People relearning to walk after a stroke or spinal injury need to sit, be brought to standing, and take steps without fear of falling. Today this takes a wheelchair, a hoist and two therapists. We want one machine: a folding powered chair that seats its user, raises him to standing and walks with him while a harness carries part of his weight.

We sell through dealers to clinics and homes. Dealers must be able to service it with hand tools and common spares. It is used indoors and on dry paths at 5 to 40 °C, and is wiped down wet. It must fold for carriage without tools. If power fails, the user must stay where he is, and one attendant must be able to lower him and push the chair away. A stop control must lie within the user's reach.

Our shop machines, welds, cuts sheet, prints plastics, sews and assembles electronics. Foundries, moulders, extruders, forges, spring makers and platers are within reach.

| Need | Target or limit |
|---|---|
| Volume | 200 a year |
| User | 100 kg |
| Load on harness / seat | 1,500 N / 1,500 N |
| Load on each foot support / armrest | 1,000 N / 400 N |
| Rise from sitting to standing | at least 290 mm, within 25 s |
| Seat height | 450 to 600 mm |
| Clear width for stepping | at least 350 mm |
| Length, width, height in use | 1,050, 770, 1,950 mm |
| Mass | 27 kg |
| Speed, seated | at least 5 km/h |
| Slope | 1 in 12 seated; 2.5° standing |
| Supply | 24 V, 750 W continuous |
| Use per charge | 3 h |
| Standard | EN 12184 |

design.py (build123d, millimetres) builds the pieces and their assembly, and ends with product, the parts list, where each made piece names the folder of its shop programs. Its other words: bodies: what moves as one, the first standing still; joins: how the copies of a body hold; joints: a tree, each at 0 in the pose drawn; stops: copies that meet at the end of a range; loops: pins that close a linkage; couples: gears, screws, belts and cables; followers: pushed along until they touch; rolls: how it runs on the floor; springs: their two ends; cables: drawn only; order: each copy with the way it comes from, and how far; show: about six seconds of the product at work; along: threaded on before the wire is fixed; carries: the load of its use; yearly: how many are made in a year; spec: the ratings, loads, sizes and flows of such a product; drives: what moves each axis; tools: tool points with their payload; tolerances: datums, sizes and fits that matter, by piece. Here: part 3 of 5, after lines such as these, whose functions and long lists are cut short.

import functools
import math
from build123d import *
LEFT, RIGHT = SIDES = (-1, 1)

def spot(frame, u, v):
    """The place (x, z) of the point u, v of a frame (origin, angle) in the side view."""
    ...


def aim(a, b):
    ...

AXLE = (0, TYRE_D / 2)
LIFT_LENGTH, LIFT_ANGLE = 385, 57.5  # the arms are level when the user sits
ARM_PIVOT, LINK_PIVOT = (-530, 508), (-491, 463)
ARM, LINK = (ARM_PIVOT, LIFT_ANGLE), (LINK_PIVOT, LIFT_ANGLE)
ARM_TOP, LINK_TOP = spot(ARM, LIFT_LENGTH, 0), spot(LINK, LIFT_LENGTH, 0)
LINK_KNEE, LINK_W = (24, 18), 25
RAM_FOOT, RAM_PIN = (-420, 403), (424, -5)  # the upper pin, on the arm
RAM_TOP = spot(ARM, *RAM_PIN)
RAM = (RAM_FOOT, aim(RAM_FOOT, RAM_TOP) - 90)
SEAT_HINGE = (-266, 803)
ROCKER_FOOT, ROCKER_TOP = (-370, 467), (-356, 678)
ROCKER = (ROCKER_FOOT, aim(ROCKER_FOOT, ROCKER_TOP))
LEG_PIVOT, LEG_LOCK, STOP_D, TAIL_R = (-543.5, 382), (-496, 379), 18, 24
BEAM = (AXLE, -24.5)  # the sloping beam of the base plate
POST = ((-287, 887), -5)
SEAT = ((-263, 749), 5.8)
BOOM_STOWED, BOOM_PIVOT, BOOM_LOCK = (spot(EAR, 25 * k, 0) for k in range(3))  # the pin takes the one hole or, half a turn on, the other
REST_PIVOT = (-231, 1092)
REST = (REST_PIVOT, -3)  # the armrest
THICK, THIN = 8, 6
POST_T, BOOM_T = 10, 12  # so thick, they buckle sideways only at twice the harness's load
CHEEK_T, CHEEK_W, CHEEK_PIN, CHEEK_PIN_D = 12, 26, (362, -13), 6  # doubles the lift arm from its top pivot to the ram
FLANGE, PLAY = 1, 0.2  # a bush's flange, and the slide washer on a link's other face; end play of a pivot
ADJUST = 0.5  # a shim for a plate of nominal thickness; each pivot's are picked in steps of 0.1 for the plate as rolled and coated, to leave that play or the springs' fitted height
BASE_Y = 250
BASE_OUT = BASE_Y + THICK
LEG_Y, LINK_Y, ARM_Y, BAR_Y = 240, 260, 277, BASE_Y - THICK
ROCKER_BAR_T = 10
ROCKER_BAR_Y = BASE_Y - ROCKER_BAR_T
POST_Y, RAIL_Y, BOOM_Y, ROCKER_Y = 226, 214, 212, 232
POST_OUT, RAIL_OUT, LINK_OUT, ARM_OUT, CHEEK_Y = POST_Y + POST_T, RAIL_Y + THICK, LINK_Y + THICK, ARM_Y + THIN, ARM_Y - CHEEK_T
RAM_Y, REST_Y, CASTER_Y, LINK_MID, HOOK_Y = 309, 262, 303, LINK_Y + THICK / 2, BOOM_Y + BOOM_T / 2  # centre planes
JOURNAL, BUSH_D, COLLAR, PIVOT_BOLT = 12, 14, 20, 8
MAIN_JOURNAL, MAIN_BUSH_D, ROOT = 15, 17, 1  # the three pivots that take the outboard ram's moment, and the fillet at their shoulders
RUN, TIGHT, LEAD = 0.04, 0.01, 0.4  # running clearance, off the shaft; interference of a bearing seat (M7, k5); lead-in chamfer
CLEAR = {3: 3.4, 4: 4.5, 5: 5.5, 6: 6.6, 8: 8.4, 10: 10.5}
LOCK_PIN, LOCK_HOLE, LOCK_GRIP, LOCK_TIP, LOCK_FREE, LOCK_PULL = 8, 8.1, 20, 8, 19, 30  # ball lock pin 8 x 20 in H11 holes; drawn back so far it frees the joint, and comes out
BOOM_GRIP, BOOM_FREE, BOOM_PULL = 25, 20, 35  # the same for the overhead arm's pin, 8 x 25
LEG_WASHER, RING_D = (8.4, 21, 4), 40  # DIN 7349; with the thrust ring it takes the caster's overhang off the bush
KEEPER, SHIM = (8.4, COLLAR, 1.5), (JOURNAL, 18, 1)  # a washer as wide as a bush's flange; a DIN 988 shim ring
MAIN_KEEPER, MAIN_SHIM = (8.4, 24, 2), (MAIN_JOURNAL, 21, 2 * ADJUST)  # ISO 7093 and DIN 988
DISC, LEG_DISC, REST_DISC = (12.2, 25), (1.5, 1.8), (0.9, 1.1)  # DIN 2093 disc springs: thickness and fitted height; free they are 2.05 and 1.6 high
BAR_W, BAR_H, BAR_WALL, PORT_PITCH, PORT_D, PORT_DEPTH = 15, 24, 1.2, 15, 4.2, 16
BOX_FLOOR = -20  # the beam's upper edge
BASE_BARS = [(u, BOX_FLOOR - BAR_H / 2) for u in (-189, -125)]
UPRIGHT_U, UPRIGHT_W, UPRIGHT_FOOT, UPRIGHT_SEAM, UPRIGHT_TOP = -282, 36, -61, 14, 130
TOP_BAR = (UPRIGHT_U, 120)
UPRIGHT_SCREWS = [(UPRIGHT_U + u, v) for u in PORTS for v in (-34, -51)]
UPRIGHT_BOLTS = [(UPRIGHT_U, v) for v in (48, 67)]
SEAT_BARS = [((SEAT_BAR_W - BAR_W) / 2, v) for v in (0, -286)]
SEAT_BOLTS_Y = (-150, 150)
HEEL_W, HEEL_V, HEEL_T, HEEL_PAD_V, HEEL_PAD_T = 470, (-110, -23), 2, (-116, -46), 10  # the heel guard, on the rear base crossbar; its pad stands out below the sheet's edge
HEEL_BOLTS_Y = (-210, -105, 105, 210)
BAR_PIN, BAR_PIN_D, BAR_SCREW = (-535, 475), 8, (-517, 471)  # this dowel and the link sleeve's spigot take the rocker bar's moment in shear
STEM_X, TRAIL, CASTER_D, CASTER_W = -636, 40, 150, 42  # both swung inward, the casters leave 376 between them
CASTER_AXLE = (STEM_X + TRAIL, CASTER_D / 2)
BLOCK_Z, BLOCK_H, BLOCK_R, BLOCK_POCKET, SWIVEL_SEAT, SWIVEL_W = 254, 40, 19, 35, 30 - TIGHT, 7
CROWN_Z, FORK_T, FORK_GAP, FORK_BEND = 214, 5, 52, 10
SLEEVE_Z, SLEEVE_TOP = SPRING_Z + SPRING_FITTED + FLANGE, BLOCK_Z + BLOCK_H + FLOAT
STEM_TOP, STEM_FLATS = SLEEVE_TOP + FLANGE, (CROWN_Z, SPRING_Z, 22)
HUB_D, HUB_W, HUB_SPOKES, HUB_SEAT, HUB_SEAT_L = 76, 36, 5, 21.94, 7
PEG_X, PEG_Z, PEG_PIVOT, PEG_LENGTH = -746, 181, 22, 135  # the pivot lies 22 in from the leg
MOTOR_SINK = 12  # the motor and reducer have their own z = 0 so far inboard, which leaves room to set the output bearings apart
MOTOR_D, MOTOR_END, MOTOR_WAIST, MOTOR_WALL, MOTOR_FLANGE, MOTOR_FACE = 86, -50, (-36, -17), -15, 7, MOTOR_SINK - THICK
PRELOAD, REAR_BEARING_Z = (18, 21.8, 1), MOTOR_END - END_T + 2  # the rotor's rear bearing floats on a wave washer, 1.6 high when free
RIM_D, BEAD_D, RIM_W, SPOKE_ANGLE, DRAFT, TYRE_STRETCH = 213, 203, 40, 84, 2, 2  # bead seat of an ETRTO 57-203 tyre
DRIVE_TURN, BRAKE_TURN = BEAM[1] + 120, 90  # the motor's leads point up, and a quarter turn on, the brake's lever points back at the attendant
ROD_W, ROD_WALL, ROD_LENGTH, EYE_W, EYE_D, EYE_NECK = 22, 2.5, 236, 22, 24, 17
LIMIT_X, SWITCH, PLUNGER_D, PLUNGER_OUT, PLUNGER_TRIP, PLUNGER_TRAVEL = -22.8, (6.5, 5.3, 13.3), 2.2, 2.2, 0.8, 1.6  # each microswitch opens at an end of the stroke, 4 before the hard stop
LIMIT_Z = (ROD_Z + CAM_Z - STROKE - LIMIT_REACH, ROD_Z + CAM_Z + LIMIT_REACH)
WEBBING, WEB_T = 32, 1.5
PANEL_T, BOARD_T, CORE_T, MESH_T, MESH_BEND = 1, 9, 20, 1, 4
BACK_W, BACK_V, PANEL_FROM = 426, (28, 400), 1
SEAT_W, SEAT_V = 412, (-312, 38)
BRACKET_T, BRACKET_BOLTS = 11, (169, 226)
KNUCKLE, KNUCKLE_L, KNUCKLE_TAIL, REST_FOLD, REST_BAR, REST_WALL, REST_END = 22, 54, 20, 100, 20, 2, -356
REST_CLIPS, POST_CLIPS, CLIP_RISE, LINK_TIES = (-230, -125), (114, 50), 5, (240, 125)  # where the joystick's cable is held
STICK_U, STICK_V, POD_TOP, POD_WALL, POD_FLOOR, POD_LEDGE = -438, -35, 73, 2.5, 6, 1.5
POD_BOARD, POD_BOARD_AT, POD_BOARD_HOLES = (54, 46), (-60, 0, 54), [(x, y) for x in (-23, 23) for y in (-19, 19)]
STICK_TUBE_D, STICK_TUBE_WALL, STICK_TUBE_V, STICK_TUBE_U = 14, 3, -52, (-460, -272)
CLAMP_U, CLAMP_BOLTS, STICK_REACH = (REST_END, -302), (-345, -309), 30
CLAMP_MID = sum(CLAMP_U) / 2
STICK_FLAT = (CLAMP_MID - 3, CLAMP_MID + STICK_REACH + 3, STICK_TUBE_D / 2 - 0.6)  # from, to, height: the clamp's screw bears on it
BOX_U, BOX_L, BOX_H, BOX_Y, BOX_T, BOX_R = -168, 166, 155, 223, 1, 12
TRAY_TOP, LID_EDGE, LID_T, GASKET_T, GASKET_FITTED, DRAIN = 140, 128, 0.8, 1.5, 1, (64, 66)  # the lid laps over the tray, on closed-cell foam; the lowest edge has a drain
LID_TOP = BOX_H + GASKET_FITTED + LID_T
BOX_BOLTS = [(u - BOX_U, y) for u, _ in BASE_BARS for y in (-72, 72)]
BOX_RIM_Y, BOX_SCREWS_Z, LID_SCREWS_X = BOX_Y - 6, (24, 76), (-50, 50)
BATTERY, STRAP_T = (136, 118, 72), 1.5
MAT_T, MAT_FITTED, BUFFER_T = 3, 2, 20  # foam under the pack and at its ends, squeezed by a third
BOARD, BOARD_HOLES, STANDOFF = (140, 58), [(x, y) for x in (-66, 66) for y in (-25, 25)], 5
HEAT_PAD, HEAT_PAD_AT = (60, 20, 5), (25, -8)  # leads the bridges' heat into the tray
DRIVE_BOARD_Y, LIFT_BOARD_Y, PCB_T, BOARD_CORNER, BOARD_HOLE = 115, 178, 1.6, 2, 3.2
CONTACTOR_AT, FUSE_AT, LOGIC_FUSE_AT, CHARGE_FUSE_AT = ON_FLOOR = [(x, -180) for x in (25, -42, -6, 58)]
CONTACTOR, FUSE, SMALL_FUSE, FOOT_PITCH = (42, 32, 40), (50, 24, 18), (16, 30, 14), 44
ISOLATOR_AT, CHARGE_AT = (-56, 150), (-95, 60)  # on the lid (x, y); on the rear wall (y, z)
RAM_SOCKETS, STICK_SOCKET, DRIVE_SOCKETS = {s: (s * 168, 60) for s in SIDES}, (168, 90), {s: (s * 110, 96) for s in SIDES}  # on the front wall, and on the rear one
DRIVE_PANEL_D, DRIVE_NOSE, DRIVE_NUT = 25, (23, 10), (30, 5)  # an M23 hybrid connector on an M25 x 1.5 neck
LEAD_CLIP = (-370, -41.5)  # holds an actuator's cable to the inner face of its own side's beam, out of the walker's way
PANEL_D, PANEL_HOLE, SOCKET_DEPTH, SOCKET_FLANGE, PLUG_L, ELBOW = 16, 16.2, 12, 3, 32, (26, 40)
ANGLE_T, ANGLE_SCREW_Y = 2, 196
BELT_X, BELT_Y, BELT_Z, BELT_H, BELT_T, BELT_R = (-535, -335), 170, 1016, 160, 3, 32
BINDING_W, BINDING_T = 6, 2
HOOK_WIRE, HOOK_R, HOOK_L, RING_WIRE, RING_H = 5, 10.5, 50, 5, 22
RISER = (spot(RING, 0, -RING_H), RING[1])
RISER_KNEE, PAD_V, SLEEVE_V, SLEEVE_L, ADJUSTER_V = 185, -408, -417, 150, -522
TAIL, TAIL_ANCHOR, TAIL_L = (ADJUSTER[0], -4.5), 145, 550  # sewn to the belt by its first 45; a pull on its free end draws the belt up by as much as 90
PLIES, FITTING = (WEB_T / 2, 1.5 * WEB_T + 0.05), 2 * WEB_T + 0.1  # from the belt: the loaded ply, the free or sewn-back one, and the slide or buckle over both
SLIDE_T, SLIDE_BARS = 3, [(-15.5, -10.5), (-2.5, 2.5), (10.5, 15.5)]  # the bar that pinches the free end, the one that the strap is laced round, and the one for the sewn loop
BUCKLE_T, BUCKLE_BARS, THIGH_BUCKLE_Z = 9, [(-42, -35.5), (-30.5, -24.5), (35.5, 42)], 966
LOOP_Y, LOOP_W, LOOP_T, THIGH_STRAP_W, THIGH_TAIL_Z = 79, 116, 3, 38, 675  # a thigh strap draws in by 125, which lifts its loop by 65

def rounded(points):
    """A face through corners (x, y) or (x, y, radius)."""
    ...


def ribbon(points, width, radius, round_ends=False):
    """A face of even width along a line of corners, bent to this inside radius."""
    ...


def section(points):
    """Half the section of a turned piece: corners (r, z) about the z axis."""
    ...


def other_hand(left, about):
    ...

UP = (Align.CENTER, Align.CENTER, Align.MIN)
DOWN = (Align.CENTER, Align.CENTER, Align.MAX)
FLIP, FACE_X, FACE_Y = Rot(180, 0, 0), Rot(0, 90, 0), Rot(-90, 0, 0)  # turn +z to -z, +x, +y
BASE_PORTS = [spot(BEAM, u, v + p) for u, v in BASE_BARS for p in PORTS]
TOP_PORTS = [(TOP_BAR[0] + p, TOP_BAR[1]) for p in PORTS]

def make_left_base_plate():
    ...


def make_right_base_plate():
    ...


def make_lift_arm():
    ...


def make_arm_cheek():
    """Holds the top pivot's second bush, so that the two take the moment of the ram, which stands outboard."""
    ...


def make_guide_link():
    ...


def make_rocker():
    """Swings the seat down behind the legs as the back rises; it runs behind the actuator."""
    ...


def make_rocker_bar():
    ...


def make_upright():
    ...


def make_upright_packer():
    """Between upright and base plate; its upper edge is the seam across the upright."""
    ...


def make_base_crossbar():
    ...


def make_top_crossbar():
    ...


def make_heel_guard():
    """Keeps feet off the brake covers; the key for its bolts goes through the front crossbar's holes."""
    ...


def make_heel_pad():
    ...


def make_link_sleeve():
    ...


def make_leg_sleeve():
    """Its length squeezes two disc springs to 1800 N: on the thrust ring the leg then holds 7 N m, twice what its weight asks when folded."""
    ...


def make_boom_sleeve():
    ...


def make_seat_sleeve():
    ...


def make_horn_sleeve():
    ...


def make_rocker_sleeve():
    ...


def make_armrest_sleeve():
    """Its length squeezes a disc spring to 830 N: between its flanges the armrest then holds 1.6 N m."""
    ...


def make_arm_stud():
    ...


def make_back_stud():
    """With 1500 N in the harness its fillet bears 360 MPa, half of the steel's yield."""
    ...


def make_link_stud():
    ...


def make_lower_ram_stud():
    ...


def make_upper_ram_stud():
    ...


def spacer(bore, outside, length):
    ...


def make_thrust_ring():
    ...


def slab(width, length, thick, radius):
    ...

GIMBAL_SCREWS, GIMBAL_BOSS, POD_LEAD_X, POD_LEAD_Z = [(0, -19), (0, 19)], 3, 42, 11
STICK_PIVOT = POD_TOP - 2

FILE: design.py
def make_stick():
    """Lever, bellows, skirt and knob."""
    z = POD_TOP + 6
    with BuildPart() as stick:
        revolve(section([(0, STICK_PIVOT), (2.5, STICK_PIVOT), (2.5, z), (7, z), (14, z + 2), (18, z + 4), (12, z + 7), (16, z + 10), (11, z + 13), (19, z + 17), (19, z + 18.5),
                         (7.5, z + 29, 6), (7, z + 50, 4), (0, z + 50)]), Axis.Z)
        with Locations((0, 0, STICK_PIVOT)):
            Sphere(6)
    return stick.part


def make_keypad():
    """On and off, horn, faster, slower, up and down; four lamps for charge and faults, three for the speed."""
    with BuildPart() as keypad:
        add(slab(74, 48, 0.8, 14))
        with Locations((8, 0)):
            with GridLocations(17, 22, 3, 2):
                Cylinder(6.5, 2, align=UP)
        for x, lamps in ((-29, 4), (-22, 3)):
            with Locations((x, 0)):
                with GridLocations(1, 7, 1, lamps):
                    Cylinder(1.8, 1.2, align=UP)
    return keypad.part


def make_stick_tube():
    """Drawn right out, with 400 N on the keypad, it bears 290 MPa."""
    start, end, flat = STICK_FLAT
    with BuildPart() as tube:
        with BuildSketch(Plane.YZ.offset(STICK_TUBE_U[0])):
            Circle(STICK_TUBE_D / 2)
            Circle(STICK_TUBE_D / 2 - STICK_TUBE_WALL, mode=Mode.SUBTRACT)
        extrude(amount=STICK_TUBE_U[1] - STICK_TUBE_U[0])
        with Locations(Pos(STICK_U - 5, 0, 0) * FACE_Y):
            Cylinder(CLEAR[4] / 2, 30, mode=Mode.SUBTRACT)
        with Locations(((start + end) / 2, 0, -flat)):
            Box(end - start, STICK_TUBE_D, 2, align=DOWN, mode=Mode.SUBTRACT)
    return tube.part


CLAMP_W, CLAMP_FOOT = 34, STICK_TUBE_V - 14


def make_tube_clamp():
    half, (u0, u1) = CLAMP_W / 2, CLAMP_U
    with BuildPart() as clamp:
        extrude(Plane.YZ.offset(u0) * rounded([(-half, CLAMP_FOOT, 6), (half, CLAMP_FOOT, 6), (half, 9.5, 2), (-half, 9.5, 2)]), u1 - u0)
        with Locations((u0, 0, -REST_BAR / 2)):
            Box(3 * (u1 - u0), REST_BAR + 0.1, 30, align=UP, mode=Mode.SUBTRACT)
        for z, d in ((STICK_TUBE_V, STICK_TUBE_D + 0.2), (STICK_V + POD_LEAD_Z, 6)):
            with Locations(Pos(u0, 0, z) * FACE_X):
                Cylinder(d / 2, u1 - u0, align=UP, mode=Mode.SUBTRACT)
        with Locations((CLAMP_MID, 0, STICK_V + POD_LEAD_Z)):
            Box(u1 - u0, 6, 20, align=UP, mode=Mode.SUBTRACT)  # the cable is laid in from above
        with Locations(*[Pos(u, 0, 0) * FACE_Y for u in CLAMP_BOLTS]):
            Cylinder(CLEAR[5] / 2, CLAMP_W, mode=Mode.SUBTRACT)
        with Locations(*[(u0 + (u1 - u0) * k / 4, s * half, -30) for k in (1, 2, 3) for s in SIDES]):
            Box(9, 20, 22, mode=Mode.SUBTRACT)
        with Locations((CLAMP_MID, 0, CLAMP_FOOT)):
            Cylinder(3, 10, align=UP, mode=Mode.SUBTRACT)  # for a brass insert
    return clamp.part


def circuit_board(size, holes):
    with BuildPart() as board:
        add(slab(*size, PCB_T, BOARD_CORNER))
        with Locations(*holes):
            Hole(BOARD_HOLE / 2)
    return board.part


def make_joystick_board():
    return circuit_board(POD_BOARD, POD_BOARD_HOLES)


def make_drive_board():
    return circuit_board(BOARD, BOARD_HOLES)


def make_lift_board():
    return circuit_board(BOARD, BOARD_HOLES)


# ---------------------------------------------------------------- Rear box
BOX_WALL = (BOX_L - BOX_T) / 2
TRAY_LINE = [(-BOX_WALL, TRAY_TOP), (-BOX_WALL, BOX_T / 2), (BOX_WALL, BOX_T / 2), (BOX_WALL, TRAY_TOP)]
LID_LINE, GASKET_LINE = ([(s * (BOX_L / 2 + off), z) for s in SIDES for z in (LID_EDGE, BOX_H + off)[:: -s]] for off in (GASKET_FITTED + LID_T / 2, GASKET_FITTED - GASKET_T / 2))
LID_BEND = BOX_R + GASKET_FITTED
BOARDS_Y = (-DRIVE_BOARD_Y, DRIVE_BOARD_Y, LIFT_BOARD_Y)
STANDOFFS = [(x, y + at) for at in BOARDS_Y for x, y in BOARD_HOLES]
FLOOR_SCREWS = [(x, y + s * FOOT_PITCH / 2) for x, y in ON_FLOOR for s in SIDES]

ANGLE_Z = sum(v for _, v in UPRIGHT_BOLTS) / 2 - BOX_FLOOR


def wall(end, y, z):
    """A place on the box's front (-1) or rear (1) wall, facing out."""
    return Pos(end * BOX_L / 2, y, z) * Rot(0, 90 * end, 0)


TRAY_SCREWS = [wall(end, s * BOX_RIM_Y, z) for s in SIDES for end in SIDES for z in BOX_SCREWS_Z]
LID_SCREWS = [Pos(x, s * BOX_RIM_Y, LID_TOP) for s in SIDES for x in LID_SCREWS_X]
FRONT_SOCKETS, REAR_SOCKETS = [wall(-1, *p) for p in (*RAM_SOCKETS.values(), STICK_SOCKET)], [wall(1, *p) * Rot(0, 0, 90 - 90 * s) for s, p in DRIVE_SOCKETS.items()]


def make_box_tray():
    with BuildPart() as tray:
        extrude(Plane.XZ * ribbon(TRAY_LINE, BOX_T, BOX_R - BOX_T), BOX_Y, both=True)
        for d, places in ((CLEAR[5], BOX_BOLTS + [wall(-1, s * ANGLE_SCREW_Y, ANGLE_Z + 30) for s in SIDES]), (4.2, STANDOFFS), (CLEAR[4], FLOOR_SCREWS), (3.2, TRAY_SCREWS),
                          (3, [DRAIN]), (PANEL_HOLE, FRONT_SOCKETS + [wall(1, *CHARGE_AT)]), (DRIVE_PANEL_D + 0.2, REAR_SOCKETS)):
            with Locations(*places):
                Cylinder(d / 2, 4 * BOX_T, mode=Mode.SUBTRACT)
    return tray.part


def lid_layer(line, thick, bend, switch_hole):
    with BuildPart() as layer:
        extrude(Plane.XZ * ribbon(line, thick, bend), BOX_Y, both=True)
        for d, places in ((3.2, LID_SCREWS), (switch_hole, [(*ISOLATOR_AT, LID_TOP)])):
            with Locations(*places):
                Cylinder(d / 2, 6 * BOX_T, mode=Mode.SUBTRACT)
    return layer.part


def make_box_lid():
    return lid_layer(LID_LINE, LID_T, LID_BEND, PANEL_HOLE)


def make_lid_gasket():
    return lid_layer(GASKET_LINE, GASKET_T, LID_BEND - GASKET_T, PANEL_D + 10)


def make_box_end():
    """The left end as it stands; the right one is the same, turned about z. Above the tray its rim steps out, flush under the gasket."""
    with BuildPart() as end:
        with BuildSketch(Plane.XZ.offset(BOX_Y)):
            with Locations((0, BOX_H / 2)):
                RectangleRounded(BOX_L, BOX_H, BOX_R)
        extrude(amount=1.5)
        with BuildSketch(Plane.XZ.offset(BOX_Y)):
            with Locations((0, BOX_H / 2)):
                RectangleRounded(BOX_L, BOX_H, BOX_R)
                RectangleRounded(BOX_L - 6, BOX_H - 6, BOX_R - 3, mode=Mode.SUBTRACT)
            add(ribbon(TRAY_LINE, BOX_T, BOX_R - BOX_T), mode=Mode.SUBTRACT)
        extrude(amount=-12)
        with Locations(*[p * Pos(0, 0, -BOX_T) for p in TRAY_SCREWS[:4]], *[p * Pos(0, 0, BOX_H - LID_TOP) for p in LID_SCREWS[:2]]):
            Cylinder(3.5, 11, align=DOWN)
            Cylinder(1.15, 9.5, align=DOWN, mode=Mode.SUBTRACT)
    return end.part


ANGLE_LINE = [(UPRIGHT_U - BOX_U - 12, BAR_Y - ANGLE_T / 2), (-(BOX_L + ANGLE_T) / 2, BAR_Y - ANGLE_T / 2), (-(BOX_L + ANGLE_T) / 2, ANGLE_SCREW_Y - 10)]


@functools.cache
def make_right_box_angle():
    with BuildPart() as angle:
        extrude(Plane.XY.offset(ANGLE_Z + 12) * ribbon(ANGLE_LINE, ANGLE_T, ANGLE_T), 30, both=True)
        with Locations(*[Pos(u - BOX_U, BAR_Y, v - BOX_FLOOR) * FACE_Y for u, v in UPRIGHT_BOLTS], wall(-1, ANGLE_SCREW_Y, ANGLE_Z + 30)):
            Cylinder(CLEAR[5] / 2, 4 * ANGLE_T, mode=Mode.SUBTRACT)
        with Locations(wall(-1, BOX_RIM_Y, BOX_SCREWS_Z[1])):
            Cylinder(4, 4 * ANGLE_T, mode=Mode.SUBTRACT)
    return angle.part


def make_left_box_angle():
    return other_hand(make_right_box_angle(), Plane.XZ)


HOLD_LINE = [(s * y, BOX_T + STRAP_T / 2 + z) for s in SIDES for y, z in ((81, 0), (BATTERY[1] / 2 + 1.5, 0), (BATTERY[1] / 2 + 1.5, BATTERY[2] + MAT_FITTED))[:: -s]]


def make_battery_strap():
    x0, x1 = BOX_BOLTS[0][0] - 10, BOX_BOLTS[2][0] + 10
    with BuildPart() as strap:
        extrude(Plane.YZ.offset(x0) * ribbon(HOLD_LINE, STRAP_T, STRAP_T), x1 - x0, dir=(1, 0, 0))
        with Locations(*[(*p, BOX_T) for p in BOX_BOLTS]):
            Cylinder(CLEAR[5] / 2, 4 * STRAP_T, mode=Mode.SUBTRACT)
        with BuildSketch(Plane.XY.offset(BATTERY[2] + MAT_FITTED)):
            with Locations(((x0 + x1) / 2, 0)):
                RectangleRounded(x1 - x0 - 30, BATTERY[1] - 30, 8)
        extrude(amount=4 * STRAP_T, mode=Mode.SUBTRACT)
        with BuildSketch(Plane.XZ):
            with Locations(((x0 + x1) / 2, BATTERY[2] / 2 + 3)):
                RectangleRounded(x1 - x0 - 30, BATTERY[2] - 24, 8)
        extrude(amount=BATTERY[1], both=True, mode=Mode.SUBTRACT)
    return strap.part


def make_battery():
    with BuildPart() as pack:
        Box(*BATTERY, align=UP)
        fillet(pack.edges(), 4)
    return pack.part


def make_battery_mat():
    return slab(BATTERY[0] - 10, BATTERY[1] - 10, MAT_T, 4)


def make_battery_buffer():
    return slab(BATTERY[2] - 22, BATTERY[1] - 18, BUFFER_T, 4)


def footed(length, width, height):
    """A housing with two tapped feet, and two terminals on top."""
    with BuildPart() as unit:
        Box(length, width, height, align=UP)
        Box(12, FOOT_PITCH + 10, 6, align=UP)
        with Locations((-length / 4, 0, height), (length / 4, 0, height)):
            Cylinder(2.5, 8, align=UP)
        with Locations((0, -FOOT_PITCH / 2), (0, FOOT_PITCH / 2)):
            Cylinder(2, 6, align=UP, mode=Mode.SUBTRACT)
    return unit.part


def make_contactor():
    return footed(*CONTACTOR)


def make_fuse():
    return footed(*FUSE)


def make_small_fuse():
    return footed(*SMALL_FUSE)


def make_heat_pad():
    return slab(*HEAT_PAD, 1)


def make_isolator():
    with BuildPart() as switch:
        revolve(section([(0, -36), (8, -36), (8, 0), (11, 0), (11, 4), (6, 4), (6, 12), (0, 12)]), Axis.Z)
        extrude(Plane.XZ * rounded([(-17, 11, 4), (17, 11, 4), (15, 26, 6), (-15, 26, 6)]), 3.5, both=True)
    return switch.part


def panel_socket(contacts):
    """Sealed on the wall by its flange; the contacts lie deep in holes of its insert."""
    r = PANEL_D / 2
    with BuildPart() as socket:
        revolve(section([(0, -SOCKET_DEPTH), (r, -SOCKET_DEPTH), (r, 0), (r + 2, 0), (r + 2, SOCKET_FLANGE), (6, SOCKET_FLANGE), (6, SOCKET_FLANGE + 7), (0, SOCKET_FLANGE + 7)]), Axis.Z)
        with Locations((0, 0, SOCKET_FLANGE + 7)):
            with PolarLocations(3.8, contacts):
                Cylinder(0.8, 8, align=DOWN, mode=Mode.SUBTRACT)
    return socket.part


def socket_cover(length, bore, tail):
    """Half the section of what goes over a socket's nose."""
    nose = SOCKET_FLANGE + 7.5
    return section([(0, nose), (bore / 2, nose), (bore / 2, SOCKET_FLANGE), (8.5, SOCKET_FLANGE), (8.5, nose + 1), (tail / 2, length), (0, length)])


def make_lead_plug():
    with BuildPart() as plug:
        revolve(socket_cover(PLUG_L, 12, 11), Axis.Z)
    return plug.part


def make_drive_socket():
    r, (nose, length) = DRIVE_PANEL_D / 2, DRIVE_NOSE
    top = SOCKET_FLANGE + length
    with BuildPart() as socket:
        revolve(section([(0, -SOCKET_DEPTH), (r, -SOCKET_DEPTH), (r, 0), (r + 2.5, 0), (r + 2.5, SOCKET_FLANGE), (nose / 2, SOCKET_FLANGE), (nose / 2, top), (0, top)]), Axis.Z)
        for radius, contacts, d in ((3.8, 3, 3.6), (8.3, 9, 1.6)):
            with Locations((0, 0, top)):
                with PolarLocations(radius, contacts):
                    Cylinder(d / 2, length, align=DOWN, mode=Mode.SUBTRACT)
    return socket.part


def make_drive_plug():
    (nose, length), top = DRIVE_NOSE, ELBOW[0] + 11
    mouth = SOCKET_FLANGE + length + 0.5
    with BuildPart() as plug:
        revolve(section([(0, mouth), (nose / 2, mouth), (nose / 2, SOCKET_FLANGE), (14, SOCKET_FLANGE), (14, mouth + 2), (11.5, mouth + 2), (11.5, top, 2), (0, top)]), Axis.Z)
        with Locations(Pos(0, 0, ELBOW[0]) * FACE_Y):
            Cylinder(8.5, ELBOW[1], align=UP)
    return plug.part


def make_charge_cap():
    with BuildPart() as cap:
        revolve(socket_cover(SOCKET_FLANGE + 9.5, 11.5, 15), Axis.Z)
    return cap.part


def make_panel_nut(d=PANEL_D, across=19, thick=3):
    with BuildPart() as nut:
        with BuildSketch():
            RegularPolygon(across / 2, 6, major_radius=False)
            Circle(d / 2, mode=Mode.SUBTRACT)
        extrude(amount=thick)
    return nut.part


def make_drive_nut():
    return make_panel_nut(DRIVE_PANEL_D, *DRIVE_NUT)


P_CLIP_NYLON_D = 5  # diameter of the cable or bundle that it holds
P_CLIP_NYLON_W = 10  # width of the band
P_CLIP_NYLON_T = 1.2  # thickness of the band
P_CLIP_NYLON_BEND = 1  # inner radius of the upper leg's bend
P_CLIP_NYLON_HOLE = 4.4  # screw hole
P_CLIP_NYLON_HX = 10.5  # from the cable's axis to the screw
P_CLIP_NYLON_END = 15.5  # from the cable's axis to the legs' end


def make_p_clip_nylon_band():
    r, b = P_CLIP_NYLON_D / 2 + P_CLIP_NYLON_T / 2, P_CLIP_NYLON_BEND + P_CLIP_NYLON_T / 2  # to the middle of the band: the loop, the upper leg's bend
    zl, zu = r + P_CLIP_NYLON_T / 2, 1.5 * P_CLIP_NYLON_T + 0.2
    fall = math.asin((zl - zu - b) / (r + b))
    xb = (r + b) * math.cos(fall)
    deg = math.degrees(fall)
    with BuildPart() as band:
        with BuildLine(Plane.XZ) as path:
            Line((P_CLIP_NYLON_END, P_CLIP_NYLON_T / 2), (0, P_CLIP_NYLON_T / 2))
            CenterArc((0, zl), r, -90, -270 - deg)
            CenterArc((xb, zu + b), b, 180 - deg, 90 + deg)
            Line((xb, zu), (P_CLIP_NYLON_END, zu))
        with BuildSketch(Plane(origin=(P_CLIP_NYLON_END, 0, P_CLIP_NYLON_T / 2), x_dir=(0, 1, 0), z_dir=(-1, 0, 0))):
            Rectangle(P_CLIP_NYLON_W, P_CLIP_NYLON_T)
        sweep(path=path.line)
        with Locations((P_CLIP_NYLON_HX, 0)):
            Cylinder(P_CLIP_NYLON_HOLE / 2, 10, mode=Mode.SUBTRACT)
        fillet(band.edges().filter_by(Axis.Z).group_by(Axis.X)[-1], 0.4 * P_CLIP_NYLON_W)  # the legs' rounded ends
    return band.part


def make_link_tie():
    """Drawn shut round link and cable, with its head at -y and its tail cut off."""
    height = LINK_W + 5
    with BuildPart() as tie:
        with BuildSketch():
            RectangleRounded(THICK + 2.4, height + 2.4, 1.3)
            RectangleRounded(THICK, height, 0.1, mode=Mode.SUBTRACT)
        extrude(amount=1.8, both=True)
        with Locations((0, -height / 2 - 2.9)):
            Box(6.4, 4.6, 6.2)
    return tie.part


def make_cable_clip():
    """The cable snaps in and runs along x; the fins of its fir-tree stem, 6.3 across when free, are drawn bent back as they sit."""
    core, fin = 2.1, CLEAR[5] / 2 + 0.05
    fins = [p for z in (-0.8, -2.6, -4.4) for p in ((core, z), (fin, z), (fin, z - 0.8), (core, z - 1.4))]
    with BuildPart() as clip:
        with BuildSketch(Plane.YZ):
            add(rounded([(-4, 0), (4, 0), (4, CLIP_RISE + 4, 3), (-4, CLIP_RISE + 4, 3)]))
            with Locations((0, CLIP_RISE)):
                Circle(2.55, mode=Mode.SUBTRACT)
                Rectangle(4, 5, align=(Align.CENTER, Align.MIN), mode=Mode.SUBTRACT)
        extrude(amount=4, both=True)
        with BuildSketch(Plane.XZ):
            Polygon((0, 0), (core, 0), *fins, (0, fins[-1][1]), align=None)
        revolve(axis=Axis.Z)
    return clip.part


# ---------------------------------------------------------------- Harness
def wire_loop(corners, wire):
    path = rounded(corners).outer_wire()
    with BuildPart() as loop:
        with BuildSketch(Plane(path @ 0, z_dir=path % 0)):
            Circle(wire / 2)
        sweep(path=path)
    return loop.part


def make_hook():
    low = HOOK_WIRE - HOOK_L
    with BuildPart() as hook:
        add(wire_loop([(-HOOK_R, 0, HOOK_R), (-HOOK_R, low, HOOK_R), (HOOK_R, low, HOOK_R), (HOOK_R, 0, HOOK_R)], HOOK_WIRE))
        with Locations(Pos(HOOK_R, low / 2 - 2) * FACE_Y):
            Cylinder(3.8, 14)
    return hook.part


def make_ring():
    half = WEBBING / 2 + 4
    return wire_loop([(-half, 0, 12), (-half, -RING_H, 3), (half, -RING_H, 3), (half, 0, 12)], RING_WIRE)


def make_adjuster():
    with BuildPart() as adjuster:
        with BuildSketch():
            RectangleRounded(WEBBING + 11, 2 * SLIDE_BARS[2][1], 5)
            with GridLocations(1, SLIDE_BARS[1][1] + SLIDE_BARS[2][0], 1, 2):
                RectangleRounded(WEBBING + 3, SLIDE_BARS[2][0] - SLIDE_BARS[1][1], 1, mode=Mode.SUBTRACT)
        extrude(amount=SLIDE_T)
        fillet(adjuster.edges().filter_by(Plane.XY), 1)
    return adjuster.part


def looped(bars, thick, back):
    """A strap's way (along, off the belt) round the last bar of a slide or buckle, and back on itself."""
    (near, far), over = bars[2], FITTING + thick + 0.8
    return [(near - 1.6, PLIES[0]), (near - 1.6, over), (far + 1.6, over), (far + 12, PLIES[1]), (back, PLIES[1])]


def laced(bars, thick, tail):
    """The same for an adjustable strap: round the middle bar and out under the first, against which the loaded ply pinches it."""
    (near, far), over = bars[1], FITTING + thick + 0.8
    return [(far + 1.6, PLIES[0]), (far + 1.6, over), (near - 1.6, over), (near - 1.6, PLIES[1]), (tail, PLIES[1])]


BELT_WALL = (BELT_X[0] + BELT_T / 2, BELT_X[1] - BELT_T / 2, BELT_Y - BELT_T / 2)
BELT_LINE = [(BELT_WALL[0], -3), (BELT_WALL[0], -BELT_WALL[2]), (BELT_WALL[1], -BELT_WALL[2]), (BELT_WALL[1], BELT_WALL[2]), (BELT_WALL[0], BELT_WALL[2]), (BELT_WALL[0], 3)]
RISER_IN = BELT_Y - HOOK_Y  # from the hook in to the belt
RISER_LINE = [(-0.6, -40), (-3.7, RING_WIRE / 2 + WEB_T / 2), (3.7, RING_WIRE / 2 + WEB_T / 2), (1.1, -42), (RISER_IN + PLIES[0], -RISER_KNEE),
              *[(RISER_IN + off, ADJUSTER_V + along) for along, off in looped(SLIDE_BARS, SLIDE_T, SLEEVE_V + SLEEVE_L / 2 - ADJUSTER_V)]]
TAIL_LINE = [(-TAIL_ANCHOR, PLIES[0]), *laced(SLIDE_BARS, SLIDE_T, -TAIL_L)]
BUCKLE_LINE = [(100, PLIES[0]), *looped(BUCKLE_BARS, BUCKLE_T, 90)]
WAIST_LINE = [(-135, PLIES[0]), *laced(BUCKLE_BARS, BUCKLE_T, -130)]
LOOP_X = BELT_X[1] - BELT_T - LOOP_T / 2
LOOP_LINE = [(LOOP_X, BELT_Z + 60), (LOOP_X, BELT_Z - 20), (-354, 880), (-376, 745), (-436, 668), (-494, 705), (-494, 805)]
THIGH_X = LOOP_LINE[-1][0] - (LOOP_T + WEB_T) / 2
THIGH_LINE = [(THIGH_X, 740), (THIGH_X, 820), (BELT_X[0] - PLIES[0], THIGH_BUCKLE_Z - 50),
              *[(BELT_X[0] - off, THIGH_BUCKLE_Z + along) for along, off in laced(BUCKLE_BARS, BUCKLE_T, THIGH_TAIL_Z - THIGH_BUCKLE_Z)]]
BELT_BEND, LOOP_BEND = BELT_R - BELT_T, 40
BELT_BINDING_BEND, LOOP_BINDING_BEND = BELT_BEND + (BELT_T - BINDING_T) / 2, LOOP_BEND + (LOOP_T - BINDING_T) / 2


def make_belt():
    with BuildPart() as belt:
        extrude(Plane.XY.offset(BINDING_W) * ribbon(BELT_LINE, BELT_T, BELT_BEND), BELT_H - 2 * BINDING_W)
    return belt.part


def make_belt_binding():
    """Edge tape, drawn as the hem that it makes."""
    with BuildPart() as binding:
        extrude(ribbon(BELT_LINE, BINDING_T, BELT_BINDING_BEND), BINDING_W)
    return binding.part


def webbing(line, width):
    with BuildPart() as strap:
        extrude(Plane.YZ * ribbon(line, WEB_T, WEB_T), width / 2, both=True)
    return strap.part


def make_riser():
    return webbing(RISER_LINE, WEBBING)


def make_thigh_loop():
    with BuildPart() as loop:
        extrude(Plane.XZ * ribbon(LOOP_LINE, LOOP_T, LOOP_BEND), LOOP_W / 2 - BINDING_W, both=True)
    return loop.part


def make_loop_binding():
    with BuildPart() as binding:
        extrude(Plane.XZ * ribbon(LOOP_LINE, BINDING_T, LOOP_BINDING_BEND), BINDING_W / 2, both=True)
    return binding.part


def make_thigh_strap():
    with BuildPart() as strap:
        extrude(Plane.XZ * ribbon(THIGH_LINE, WEB_T, WEB_T), THIGH_STRAP_W / 2, both=True)
    return strap.part


REAR_STRAP = (spot(RISER, 4, -RISER_KNEE - 15), (-388, BELT_Z + 110))


def make_rear_strap():
    return slab(math.dist(*REAR_STRAP), 16, WEB_T, 2)


def make_long_tail():
    return webbing(TAIL_LINE, WEBBING)


def make_shoulder_pad():
    return slab(66, 165, 5, 14)


def make_pad_sleeve():
    return slab(54, SLEEVE_L, WEB_T, 3)


def make_yoke():
    with BuildPart() as yoke:
        extrude(rounded([(-462, BELT_Z, 4), (-445, BELT_Z - 2, 10), (-420, BELT_Z - 34, 6), (-370, BELT_Z + 4, 8), (-370, BELT_Z + BELT_H - 6, 8), (-410, BELT_Z + BELT_H - 6, 8), (-425, BELT_Z + 52, 20), (-458, BELT_Z + 39, 6)]), WEB_T)
    return yoke.part


def make_buckle_strap():
    return webbing(BUCKLE_LINE, THIGH_STRAP_W)


def make_waist_strap():
    return webbing(WAIST_LINE, THIGH_STRAP_W)


def make_buckle():
    (_, first), (second, third), (last, end) = BUCKLE_BARS
    slot = second - first
    with BuildPart() as buckle:
        add(slab(56, 2 * end, BUCKLE_T, 8))
        with Locations(*[(0, y + slot / 2) for y in (first, third, last - slot)]):
            Box(THIGH_STRAP_W + 6, slot, 20, mode=Mode.SUBTRACT)
        with GridLocations(52, 1, 2, 1):
            Box(10, 20, 20, mode=Mode.SUBTRACT)
        chamfer(buckle.edges().filter_by(Plane.XY), 0.5)
    return buckle.part


# ---------------------------------------------------------------- Standard parts, to their sizes
# Screws in tapped metal go in with medium thread locker; all others but the tapping screws have a lock nut.
FASTENERS = {
    "Crossbar screw": "ISO7380 M5x20", "Seat bar screw": "ISO7380 M5x20", "Back bar screw": "ISO7380 M5x20", "Top bar screw": "ISO7380 M5x20", "Upright screw": "ISO10642 M5x16",
    "Rocker bar screw": "ISO7380 M6x20", "Stop screw": "ISO7380 M6x16", "Stud screw": "ISO10642 M8x25", "Stud cap screw": "ISO7380 M8x12",
    "Pivot nut": "ISO10511 M8", "Link bolt": "ISO7380 M8x50", "Rocker bolt": "ISO7380 M8x20", "Cheek pin": "ISO2338 6x18", "Rocker bar pin": "ISO2338 8x18",
    "Armrest bolt": "ISO7380 M8x55", "Ram stud nut": "ISO10511 M12", "Stem washer": "ISO7089 M10", "Peg washer": "DIN137 M6", "Ram stud washer": "ISO7089 M12",
    "Block screw": "ISO7380 M6x20", "Stem nut": "ISO10511 M10", "Axle bolt": "ISO7380 M8x75", "Axle nut": "ISO10511 M8", "Peg block screw": "ISO10642 M5x16", "Peg bolt": "ISO7380 M6x55", "Peg nut": "ISO10511 M6",
    "Drive screw": "ISO4762 M4x20", "End plate screw": "ISO4762 M4x12", "Cover screw": "ISO7380 M3x8", "Brake screw": "ISO4762 M3x35", "Reducer screw": "ISO4762 M3x30", "Wheel nut": "ISO10511 M10",
    "Tube screw": "ISO10642 M4x45", "Deck screw": "ISO10642 M4x35", "Deck pin": "ISO2338 5x35", "Gear motor screw": "ISO7380 M4x12", "Cap screw": "ISO7380 M4x16", "Gear set screw": "ISO4026 M4x4",
    "Lead set screw": "ISO4026 M4x6", "Screw cap screw": "ISO7380 M5x12", "Crank screw": "ISO4762 M4x8",
    "Nut screw": "ISO7380 M3x4", "Eye screw": "ISO10642 M3x10", "Shell screw": "ISO10642 M3x10", "Shell tube screw": "ISO10642 M3x16",
    "Brace bolt": "ISO7380 M6x20", "Brace nut": "ISO10511 M6", "Seat board bolt": "ISO10642 M5x40", "Seat board nut": "ISO10511 M5",
    "Bracket bolt": "ISO10642 M6x30", "Bracket nut": "ISO10511 M6", "Knuckle screw": "ISO7380 M5x16", "Pad screw": "ISO7380 M4x6",
    "Clamp bolt": "ISO7380 M5x45", "Clamp nut": "ISO10511 M5", "Clamp screw": "ISO4762 M5x10", "Clamp insert": "INSERT M5x6", "Pod bolt": "ISO7380 M4x30", "Pod nut": "ISO10511 M4",
    "Pod screw": "TAPPING 2.9x13", "Pod nose screw": "TAPPING 2.9x9.5", "Pod board screw": "TAPPING 2.9x9.5", "Gimbal screw": "ISO7380 M3x6",
    "Box bolt": "ISO7380 M5x35", "Box nut": "ISO10511 M5", "Angle bolt": "ISO7380 M5x16", "Angle nut": "ISO10511 M5", "Wall screw": "ISO7380 M5x10", "Wall nut": "ISO10511 M5",
    "Tray screw": "TAPPING 2.9x9.5", "Lid screw": "TAPPING 2.9x9.5", "Standoff": f"STANDOFF M3x{STANDOFF}", "Board screw": "ISO7380 M3x6", "Floor screw": "ISO7380 M4x6",
    "Lead clip screw": "ISO7380 M4x10", "Lead clip washer": "ISO7089 M4", "Heel bolt": "ISO7380 M5x25", "Heel nut": "ISO10511 M5",
}
BLACK_FASTENERS = ("Crossbar screw", "Back bar screw", "Top bar screw", "Upright screw", "Rocker bar screw", "Stop screw", "Stud screw", "Stud cap screw",
                   "Peg block screw", "Peg bolt", "Peg nut", "Shell screw", "Shell tube screw", "Armrest bolt", "Tray screw", "Lid screw", "Wall screw", "Clamp bolt", "Clamp nut", "Axle nut", "Lead clip screw")
FLANGED = {"Arm stud screw": (20, 11), "Pivot bolt": (40, 17.5), "Horn bolt": (40, 17.5), "Leg bolt": (40, 17.5)}  # length and grams of the screws whose heads span a spigot's hole
BUTTON_HEAD, CAP_HEAD = {3: 5.7, 4: 7.6, 5: 9.5, 6: 10.5, 8: 14}, {3: 5.5, 4: 7, 5: 8.5}
SOCKET, FLATS = {3: 2, 4: 2.5, 5: 3, 6: 4, 8: 5}, {4: 7, 5: 8, 6: 10, 8: 13, 10: 16, 12: 18}
LOCK_NUT, WASHER = {4: (3.2, 5), 5: (4.7, 6.2), 6: (5.2, 7), 8: (6.8, 9.2), 10: (8.4, 11.4), 12: (10.8, 14.4)}, {4: (4.3, 9, 0.8), 10: (10.5, 20, 2), 12: (13, 24, 2.5)}
BEARINGS = {"608": (8, 22, 7), "688": (8, 16, 5), "6003": (17, 35, 10), "6900": (10, 22, 6), "6901": (12, 24, 6), "6903": (17, 30, 7)}


@functools.cache
def standard(name):
    kind, size = name.split()
    d, length = (*map(float, size.lstrip("M").split("x")), 0)[:2]
    r = d / 2
    if kind in ("ISO7089", "DIN137", "INSERT", "STANDOFF"):
        return spacer(*{"ISO7089": WASHER.get(d), "DIN137": (d + 0.4, 2 * d, 0.5), "INSERT": (d, d + 1, -length), "STANDOFF": (d, 4.2, length)}[kind])
    with BuildPart() as part:
        if kind == "ISO10511":
            metal, height = LOCK_NUT[d]
            with BuildSketch():
                RegularPolygon(FLATS[d] / 2, 6, major_radius=False)
            extrude(amount=metal)
            Cylinder(FLATS[d] * 0.45, height, align=UP)
            Cylinder(r, height, align=UP, mode=Mode.SUBTRACT)
        elif kind == "ISO2338":
            Cylinder(r, length, align=UP)
            chamfer(part.edges().filter_by(GeomType.CIRCLE), 0.1 * d)
        else:
            rim = BUTTON_HEAD.get(d, 0) / 2
            head = {"ISO7380": [(r, 0), (rim, 0), (rim, 0.08 * d), (0.8 * rim, 0.36 * d), (0.42 * rim, 0.55 * d), (0, 0.55 * d)],
                    "ISO4762": [(r, 0), (CAP_HEAD.get(d, 0) / 2, 0), (CAP_HEAD.get(d, 0) / 2, d), (0, d)],
                    "ISO10642": [(r, -0.62 * d), (1.12 * d, 0), (0, 0)], "ISO4026": [(r, 0), (0, 0)],
                    "TAPPING": [(r, 0), (2.75, 0), (2.75, 1.4), (1.8, 2.4), (0, 2.4)]}[kind]
            revolve(section([(0, -length), (r - 0.1 * d, -length), (r, 0.1 * d - length), *head]), Axis.Z)
            with BuildSketch(Plane.XY.offset(head[-1][1])):
                RegularPolygon(SOCKET.get(d, 1.5) * (0.4 if kind == "ISO4026" else 0.5), 6, major_radius=False)
            extrude(amount=-0.35 * d, mode=Mode.SUBTRACT)
    return part.part


def fastener(piece):
    return standard(FASTENERS[piece])


def flanged_screw(piece):
    """A button head with a collar, ISO 7380-2."""
    r, length = PIVOT_BOLT / 2, FLANGED[piece][0]
    with BuildPart() as screw:
        revolve(section([(0, -length), (r - 0.8, -length), (r, 0.8 - length), (r, 0), (8.9, 0), (8.9, 1.5, 0.8), (6.6, 1.5), (4, 4.4, 3), (0, 4.4)]), Axis.Z)
        with BuildSketch(Plane.XY.offset(4.4)):
            RegularPolygon(SOCKET[PIVOT_BOLT] / 2, 6, major_radius=False)
        extrude(amount=-2.8, mode=Mode.SUBTRACT)
    return screw.part


@functools.cache
def inner_ring(size):
    bore, outside, width = BEARINGS[size]
    return spacer(bore, bore + 0.32 * (outside - bore), width)


@functools.cache
def outer_ring(size):
    bore, outside, width = BEARINGS[size]
    return spacer(bore + 0.32 * (outside - bore) + 0.1, outside, width)


@functools.cache
def bush(length, d=JOURNAL, mouth=0):
    """PTFE-lined flanged bush, ISO 3547; the flange stands on z = 0, and the mouth's radius clears a journal's fillet."""
    r = d / 2
    with BuildPart() as piece:
        revolve(section([(r, -length), (r + 0.8, -length), (r + 1, 0.6 - length), (r + 1, 0), (r + 4, 0), (r + 4, FLANGE), (r, FLANGE, mouth)]), Axis.Z)
    return piece.part


def make_large_washer():
    return spacer(10.5, 30, 2.5)


def make_leg_washer():
    return spacer(*LEG_WASHER)


def make_keeper_washer():
    return spacer(*KEEPER)


def make_pivot_washer():
    return spacer(*MAIN_KEEPER)


def make_adjusting_shim():
    return spacer(*SHIM[:2], ADJUST)


def make_main_shim():
    return spacer(*MAIN_SHIM)


def make_slide_washer():
    return spacer(JOURNAL + 0.2, COLLAR, FLANGE)


def make_spring_shim():
    return spacer(*SHIM)


def disc_spring(thick, height):
    """As fitted; its rim stands on z = 0."""
    bore, rim = DISC[0] / 2, DISC[1] / 2
    with BuildPart() as spring:
        revolve(section([(rim - 0.5, 0), (rim, 0), (rim, thick), (bore + 0.5, height), (bore, height), (bore, height - thick)]), Axis.Z)
    return spring.part


def make_leg_spring():
    return disc_spring(*LEG_DISC)


def make_armrest_spring():
    return disc_spring(*REST_DISC)


def ball_pin(grip):
    """A ball lock pin; the two balls that stand out behind the plates until the button is pressed are drawn sunk."""
    r, tip = (LOCK_PIN - RUN) / 2, -grip - LOCK_TIP
    with BuildPart() as pin:
        revolve(section([(0, tip), (r - 1.2, tip), (r, tip + 1.2), (r, 0), (6, 0), (6, 2.5), (4, 2.5), (4, 13, 0.6), (0, 13)]), Axis.Z)
        with BuildSketch(Plane.XY.offset(2.5)):
            RegularPolygon(10.5, 6, major_radius=False)
        extrude(amount=7)
    return pin.part


def make_button_pin():
    return ball_pin(BOOM_GRIP)


def make_lock_pin():
    with BuildPart() as pin:
        add(ball_pin(LOCK_GRIP))
        with Locations((21, 0, 6)):
            Torus(14.5, 1.1)
    return pin.part


# ---------------------------------------------------------------- Places
ORIGIN = ((0, 0), 0)


def frame(of, y=0):
    (x, z), angle = of
    return Pos(x, y, z) * Rot(0, -angle, 0)


def facing(s, way, y, at, turn=0):
    """On side s and layer y; z points outward (1) or inward (-1)."""
    return frame((at, turn), s * y) * Rot(-90 * s * way, 0, 0)


def plate(s, y, thick, of=ORIGIN):
    return frame(of, -y if s == LEFT else y + thick) * Rot(90, 0, 0)


def plates(y, thick, of=ORIGIN):
    return [plate(s, y, thick, of) for s in SIDES]


def pairs(way, y, places, of=ORIGIN):
    return [facing(s, way, y, spot(of, *p)) for s in SIDES for p in places]


def across(of, at, turn=0):
    return frame((spot(of, *at), of[1] + turn)) * Rot(90, 0, 0)


def cushion(of, u, v):
    return frame(of) * Location(Plane((u, 0, v), x_dir=(0, -1, 0), z_dir=(-1, 0, 0)))


def on(sides, *places):
    """These places in the left frame, then in the right one."""
    return [sides[s] * p for s in SIDES for p in places or [Pos()]]


def up(*heights):
    return [Pos(0, 0, z) for z in heights]


def heads(places, z, turn=Pos()):
    return [Pos(*p, z) * turn for p in places]


def on_belt(s, of):
    """On the belt's side: y points up along this frame, z outward."""
    return frame(of, s * BELT_Y) * Rot(0, 0, 90 + 90 * s) * Rot(90, 0, 0)


def both_faces(x, half, z):
    return [Pos(x, s * half, z) * Rot(-90 * s, 0, 0) for s in SIDES]


DRIVE = {s: facing(s, 1, BASE_OUT, AXLE, DRIVE_TURN) for s in SIDES}
MOTOR = {s: DRIVE[s] * Pos(0, 0, -MOTOR_SINK) for s in SIDES}
MOTOR_TAIL = {s: MOTOR[s] * Rot(0, 0, s * BRAKE_TURN) for s in SIDES}
WHEEL = {s: facing(s, 1, BASE_OUT, AXLE, SPOKE_ANGLE) for s in SIDES}
STEM = {s: Pos(STEM_X, s * CASTER_Y, 0) for s in SIDES}
CASTER = {s: facing(s, 1, CASTER_Y, CASTER_AXLE, 20) for s in SIDES}
PEG = {s: Pos(PEG_X, s * (LEG_Y - PEG_PIVOT), PEG_Z) * Rot(0, 0, 90 + 90 * s) for s in SIDES}
ACTUATOR = {s: frame(RAM, s * RAM_Y) for s in SIDES}
ARMREST = {s: frame(REST, s * REST_Y) for s in SIDES}
HANGER = {s: frame(RISER, s * HOOK_Y) * Rot(0, 0, 90 - 90 * s) for s in SIDES}
POD = ARMREST[RIGHT] * Pos(STICK_U, 0, STICK_V)
BOX = frame(BEAM) * Pos(BOX_U, 0, BOX_FLOOR)
BACK, SQUAB = cushion(POST, -BAR_W / 2 - PANEL_T, sum(BACK_V) / 2), cushion(SEAT, -BAR_W / 2 - BOARD_T, sum(SEAT_V) / 2)
SEAT_BOLTS = [(y, v - sum(SEAT_V) / 2) for _, v in SEAT_BARS for y in SEAT_BOLTS_Y]
HEEL_BAR = cushion(BEAM, BASE_BARS[1][0] - BAR_W / 2, 0)  # the front face of the rear base crossbar
HEEL_BOLTS = [(y, BASE_BARS[1][1]) for y in HEEL_BOLTS_Y]
ANGLE_SCREWS = [BOX * wall(-1, s * ANGLE_SCREW_Y, ANGLE_Z + 30) for s in SIDES]
PANEL_PARTS = [BOX * p for p in (Pos(*ISOLATOR_AT, LID_TOP), wall(1, *CHARGE_AT), *FRONT_SOCKETS)]
LEAD_CLIP_TOP = 2 * P_CLIP_NYLON_T + 0.2
LEAD_CLIPS = {s: facing(s, -1, BASE_Y, spot(BEAM, *LEAD_CLIP), BEAM[1] + 90 - 90 * s) for s in SIDES}
SWIVEL_Z, HUB_BEARINGS = (BLOCK_Z, SLEEVE_TOP - SWIVEL_W), (-HUB_W / 2, HUB_W / 2 - HUB_SEAT_L)
STEM_ENDS = [Pos(0, 0, CROWN_Z - FORK_T) * FLIP, Pos(0, 0, STEM_TOP)]
LIMITS, PRESSED = [Pos(LIMIT_X, 0, z) for z in LIMIT_Z], {"lower": 0, "upper": PLUNGER_TRIP}
ROTOR_BEARINGS = (REAR_BEARING_Z, MOTOR_WALL)
CLAMP_SCREW_V = STICK_TUBE_V - STICK_FLAT[2] - 10
LINK_EDGE = (spot(LINK, *LINK_KNEE), LIFT_ANGLE + aim(LINK_KNEE, (LIFT_LENGTH, 0)))

CLIPS = [ARMREST[RIGHT] * Pos(u, 0, -REST_BAR / 2) * FLIP for u in REST_CLIPS] + [facing(RIGHT, 1, POST_OUT, spot(POST, 0, v), POST[1] + 90) for v in POST_CLIPS]
BELT_FRONT = Pos(BELT_X[0], 0, BELT_Z + BELT_H / 2) * Rot(0, -90, 0)
BUCKLES = [BELT_FRONT] + [Pos(BELT_X[0], s * LOOP_Y, THIGH_BUCKLE_Z) * Rot(0, -90, 0) * Rot(0, 0, -90) for s in SIDES]

# What sits on each pivot, in the order of fitting: piece, the way it faces, layer
LEG_DISCS = LEG_Y - FLANGE - 2 * ADJUST - SHIM[2] - LEG_DISC[1]
EYE_IN, EYE_OUT, KNUCKLE_IN, KNUCKLE_OUT = RAM_Y - EYE_W / 2, RAM_Y + EYE_W / 2, REST_Y - KNUCKLE / 2, REST_Y + KNUCKLE / 2


def washered(piece, way, face, washer="Leg washer", thick=LEG_WASHER[2]):
    """This screw or nut on its washer."""
    return [(washer, way, face), (piece, way, face + way * thick)]


def shimmed(way, face, count):
    """The shims on the flange of a bush in this face."""
    return [("Adjusting shim", way, face + way * (FLANGE + k * ADJUST)) for k in range(count)]


def capped(piece, way, face, shims=1):
    """Shims, and a washer that keeps a link on its journal, under this screw or nut."""
    return shimmed(way, face + way * PLAY, shims) + washered(piece, way, face + way * (FLANGE + shims * ADJUST + PLAY), "Keeper washer", KEEPER[2])


def main_capped(piece, face):
    return washered(piece, 1, face + FLANGE + PLAY, "Pivot washer", MAIN_KEEPER[2])


def slid(way, face):
    """The washer between a journal's collar and the link's bare face."""
    return [("Slide washer", way, face - way * FLANGE)]


def stud_nut(face):
    return washered("Ram stud nut", -1, face, "Ram stud washer", WASHER[12][2])


EYE_BUSHES, EYE_NUT = [("Main bush", -1, EYE_IN), ("Main bush", 1, EYE_OUT)], main_capped("Pivot nut", EYE_OUT)
PIVOTS = {
    "arm": (ARM_PIVOT, [("Thin bush", 1, ARM_OUT)], [("Arm stud", 1, BASE_OUT)] + slid(1, ARM_Y) + [("Arm stud screw", -1, BASE_Y)], capped("Stud cap screw", 1, ARM_OUT)),
    "arm top": (ARM_TOP, [("Main bush", 1, ARM_OUT)], [("Back stud", 1, POST_OUT), ("Stud screw", -1, POST_Y)],
                [("Main shim", 1, ARM_OUT + FLANGE + PLAY)] + main_capped("Stud cap screw", ARM_OUT + MAIN_SHIM[2])),
    "cheek": (ARM_TOP, [("Main bush", -1, CHEEK_Y)]),
    "link": (LINK_PIVOT, [("Thick bush", 1, LINK_OUT)], [("Link sleeve", 1, BASE_OUT)] + slid(1, LINK_Y), capped("Link bolt", 1, LINK_OUT) + washered("Pivot nut", -1, ROCKER_BAR_Y)),
    "link top": (LINK_TOP, [("Thick bush", 1, LINK_OUT)], [("Link stud", 1, POST_OUT), ("Stud screw", -1, POST_Y)] + slid(1, LINK_Y), capped("Stud cap screw", 1, LINK_OUT)),
    "leg": (LEG_PIVOT, [("Thick bush", -1, LEG_Y)], [("Leg sleeve", -1, BASE_Y), ("Thrust ring", -1, BASE_Y)],
            [("Leg bolt", 1, BASE_OUT), *shimmed(-1, LEG_Y, 2), ("Spring shim", -1, LEG_Y - FLANGE - 2 * ADJUST), ("Leg spring", -1, LEG_DISCS, FLIP), ("Leg spring", -1, LEG_DISCS)]
            + washered("Pivot nut", -1, LEG_DISCS - LEG_DISC[1])),
    "boom": (BOOM_PIVOT, [("Thin bush", 1, BOOM_Y + BOOM_T), ("Thin bush", -1, BOOM_Y)], [("Boom sleeve", -1, POST_Y)], [("Leg bolt", 1, POST_OUT)] + capped("Pivot nut", -1, BOOM_Y, 2)),
    "seat": (SEAT_HINGE, [("Thick bush", -1, RAIL_Y)], [("Seat sleeve", -1, POST_Y)] + slid(-1, RAIL_OUT), [("Pivot bolt", 1, POST_OUT)] + capped("Pivot nut", -1, RAIL_Y)),
    "horn": (ROCKER_TOP, [("Thin bush", 1, ROCKER_Y + THIN)], [("Horn sleeve", 1, RAIL_OUT)] + slid(1, ROCKER_Y), [("Horn bolt", -1, RAIL_Y)] + capped("Pivot nut", 1, ROCKER_Y + THIN)),
    "rocker": (ROCKER_FOOT, [("Thin bush", -1, ROCKER_Y)], [("Rocker sleeve", -1, ROCKER_BAR_Y)] + slid(-1, ROCKER_Y + THIN), capped("Rocker bolt", -1, ROCKER_Y)),
    "ram": (RAM_FOOT, EYE_BUSHES, [("Lower ram stud", 1, BASE_OUT)] + stud_nut(BASE_Y), EYE_NUT),
    "ram top": (RAM_TOP, EYE_BUSHES, [("Upper ram stud", 1, ARM_OUT)] + stud_nut(CHEEK_Y), EYE_NUT),
    "armrest": (REST_PIVOT, [("Thick bush", -1, KNUCKLE_IN), ("Thick bush", 1, KNUCKLE_OUT)],
                [("Armrest sleeve", 1, POST_OUT + BRACKET_T), ("Armrest spring", 1, KNUCKLE_IN - FLANGE - SHIM[2] - REST_DISC[1]), ("Spring shim", 1, KNUCKLE_IN - FLANGE - SHIM[2])],
                washered("Armrest bolt", 1, KNUCKLE_OUT + FLANGE, "Keeper washer", KEEPER[2]) + washered("Pivot nut", -1, POST_OUT)),
}
BUSHES, JOURNALS, KEEPERS = 0, 1, 2
ON_PIVOTS = [(piece, s, pivot, stage, way, math.prod(turn, start=facing(s, way, y, at))) for s in SIDES for pivot, (at, *stages) in PIVOTS.items() for stage, parts in enumerate(stages)
             for piece, way, y, *turn in parts]


def pivoted(piece):
    return [row[-1] for row in ON_PIVOTS if row[0] == piece]


def copies(piece, places):
    return [place * piece for place in places]


if __name__ == "__main__":
    assembly = Compound(children=[
        plate(LEFT, BASE_Y, THICK) * make_left_base_plate(),  # Left base plate-1
        plate(RIGHT, BASE_Y, THICK) * make_right_base_plate(),  # Right base plate-1
        *copies(make_base_crossbar(), [across(BEAM, p) for p in BASE_BARS]),  # Base crossbar
        *copies(fastener("Crossbar screw"), pairs(1, BASE_OUT, BASE_PORTS)),  # Crossbar screw
        HEEL_BAR * Pos(0, sum(HEEL_V) / 2, 0) * make_heel_guard(),  # Heel guard-1
        HEEL_BAR * Pos(0, sum(HEEL_PAD_V) / 2, HEEL_T) * make_heel_pad(),  # Heel pad-1
        *copies(fastener("Heel bolt"), [HEEL_BAR * p for p in heads(HEEL_BOLTS, HEEL_T)]),  # Heel bolt
        *copies(fastener("Heel nut"), [HEEL_BAR * p for p in heads(HEEL_BOLTS, -BAR_W, FLIP)]),  # Heel nut
        *copies(make_upright(), plates(BAR_Y, THIN, BEAM)),  # Upright
        *copies(make_upright_packer(), plates(BAR_Y + THIN, THICK - THIN, BEAM)),  # Upright packer
        *copies(fastener("Upright screw"), pairs(1, BASE_OUT, UPRIGHT_SCREWS, BEAM)),  # Upright screw
        across(BEAM, TOP_BAR, 90) * make_top_crossbar(),  # Top crossbar-1
        *copies(fastener("Top bar screw"), pairs(1, BAR_Y + THIN, TOP_PORTS, BEAM)),  # Top bar screw
        *copies(make_rocker_bar(), plates(ROCKER_BAR_Y, ROCKER_BAR_T)),  # Rocker bar
        *copies(fastener("Rocker bar pin"), pairs(1, ROCKER_BAR_Y, [BAR_PIN])),  # Rocker bar pin
        *copies(fastener("Rocker bar screw"), pairs(-1, ROCKER_BAR_Y, [BAR_SCREW])),  # Rocker bar screw
        *copies(make_lift_arm(), plates(ARM_Y, THIN, ARM)),  # Lift arm
        *copies(make_arm_cheek(), plates(CHEEK_Y, CHEEK_T, ARM)),  # Arm cheek
        *copies(fastener("Cheek pin"), pairs(1, CHEEK_Y, [CHEEK_PIN], ARM)),  # Cheek pin
        *copies(make_guide_link(), plates(LINK_Y, THICK, LINK)),  # Guide link
        *copies(make_rocker(), plates(ROCKER_Y, THIN, ROCKER)),  # Rocker

        *copies(bush(THICK), pivoted("Thick bush")),  # Thick bush
        *copies(bush(THIN), pivoted("Thin bush")),  # Thin bush
        *copies(bush(THICK, MAIN_JOURNAL, ROOT + 0.2), pivoted("Main bush")),  # Main bush
        *copies(make_arm_stud(), pivoted("Arm stud")),  # Arm stud
        *copies(make_back_stud(), pivoted("Back stud")),  # Back stud
        *copies(make_link_stud(), pivoted("Link stud")),  # Link stud
        *copies(make_lower_ram_stud(), pivoted("Lower ram stud")),  # Lower ram stud
        *copies(make_upper_ram_stud(), pivoted("Upper ram stud")),  # Upper ram stud
        *copies(make_link_sleeve(), pivoted("Link sleeve")),  # Link sleeve
        *copies(make_leg_sleeve(), pivoted("Leg sleeve")),  # Leg sleeve
        *copies(make_boom_sleeve(), pivoted("Boom sleeve")),  # Boom sleeve
        *copies(make_seat_sleeve(), pivoted("Seat sleeve")),  # Seat sleeve
        *copies(make_horn_sleeve(), pivoted("Horn sleeve")),  # Horn sleeve
        *copies(make_rocker_sleeve(), pivoted("Rocker sleeve")),  # Rocker sleeve
        *copies(make_thrust_ring(), pivoted("Thrust ring")),  # Thrust ring
        *copies(make_leg_washer(), pivoted("Leg washer")),  # Leg washer
        *copies(make_armrest_sleeve(), pivoted("Armrest sleeve")),  # Armrest sleeve
        *copies(make_keeper_washer(), pivoted("Keeper washer")),  # Keeper washer
        *copies(make_slide_washer(), pivoted("Slide washer")),  # Slide washer
        *copies(make_spring_shim(), pivoted("Spring shim")),  # Spring shim
        *copies(make_adjusting_shim(), pivoted("Adjusting shim")),  # Adjusting shim
        *copies(make_main_shim(), pivoted("Main shim")),  # Main shim
        *copies(make_leg_spring(), pivoted("Leg spring")),  # Leg spring
        *copies(make_armrest_spring(), pivoted("Armrest spring")),  # Armrest spring
        *copies(fastener("Stud screw"), pivoted("Stud screw")),  # Stud screw
        *copies(flanged_screw("Arm stud screw"), pivoted("Arm stud screw")),  # Arm stud screw
        *copies(fastener("Stud cap screw"), pivoted("Stud cap screw")),  # Stud cap screw
        *copies(make_pivot_washer(), pivoted("Pivot washer")),  # Pivot washer
        *copies(fastener("Pivot nut"), pivoted("Pivot nut")),  # Pivot nut
        *copies(flanged_screw("Pivot bolt"), pivoted("Pivot bolt")),  # Pivot bolt
        *copies(fastener("Link bolt"), pivoted("Link bolt")),  # Link bolt
        *copies(flanged_screw("Horn bolt"), pivoted("Horn bolt")),  # Horn bolt
        *copies(fastener("Rocker bolt"), pivoted("Rocker bolt")),  # Rocker bolt
        *copies(flanged_screw("Leg bolt"), pivoted("Leg bolt")),  # Leg bolt
        *copies(fastener("Armrest bolt"), pivoted("Armrest bolt")),  # Armrest bolt
        *copies(fastener("Ram stud washer"), pivoted("Ram stud washer")),  # Ram stud washer
        *copies(fastener("Ram stud nut"), pivoted("Ram stud nut")),  # Ram stud nut
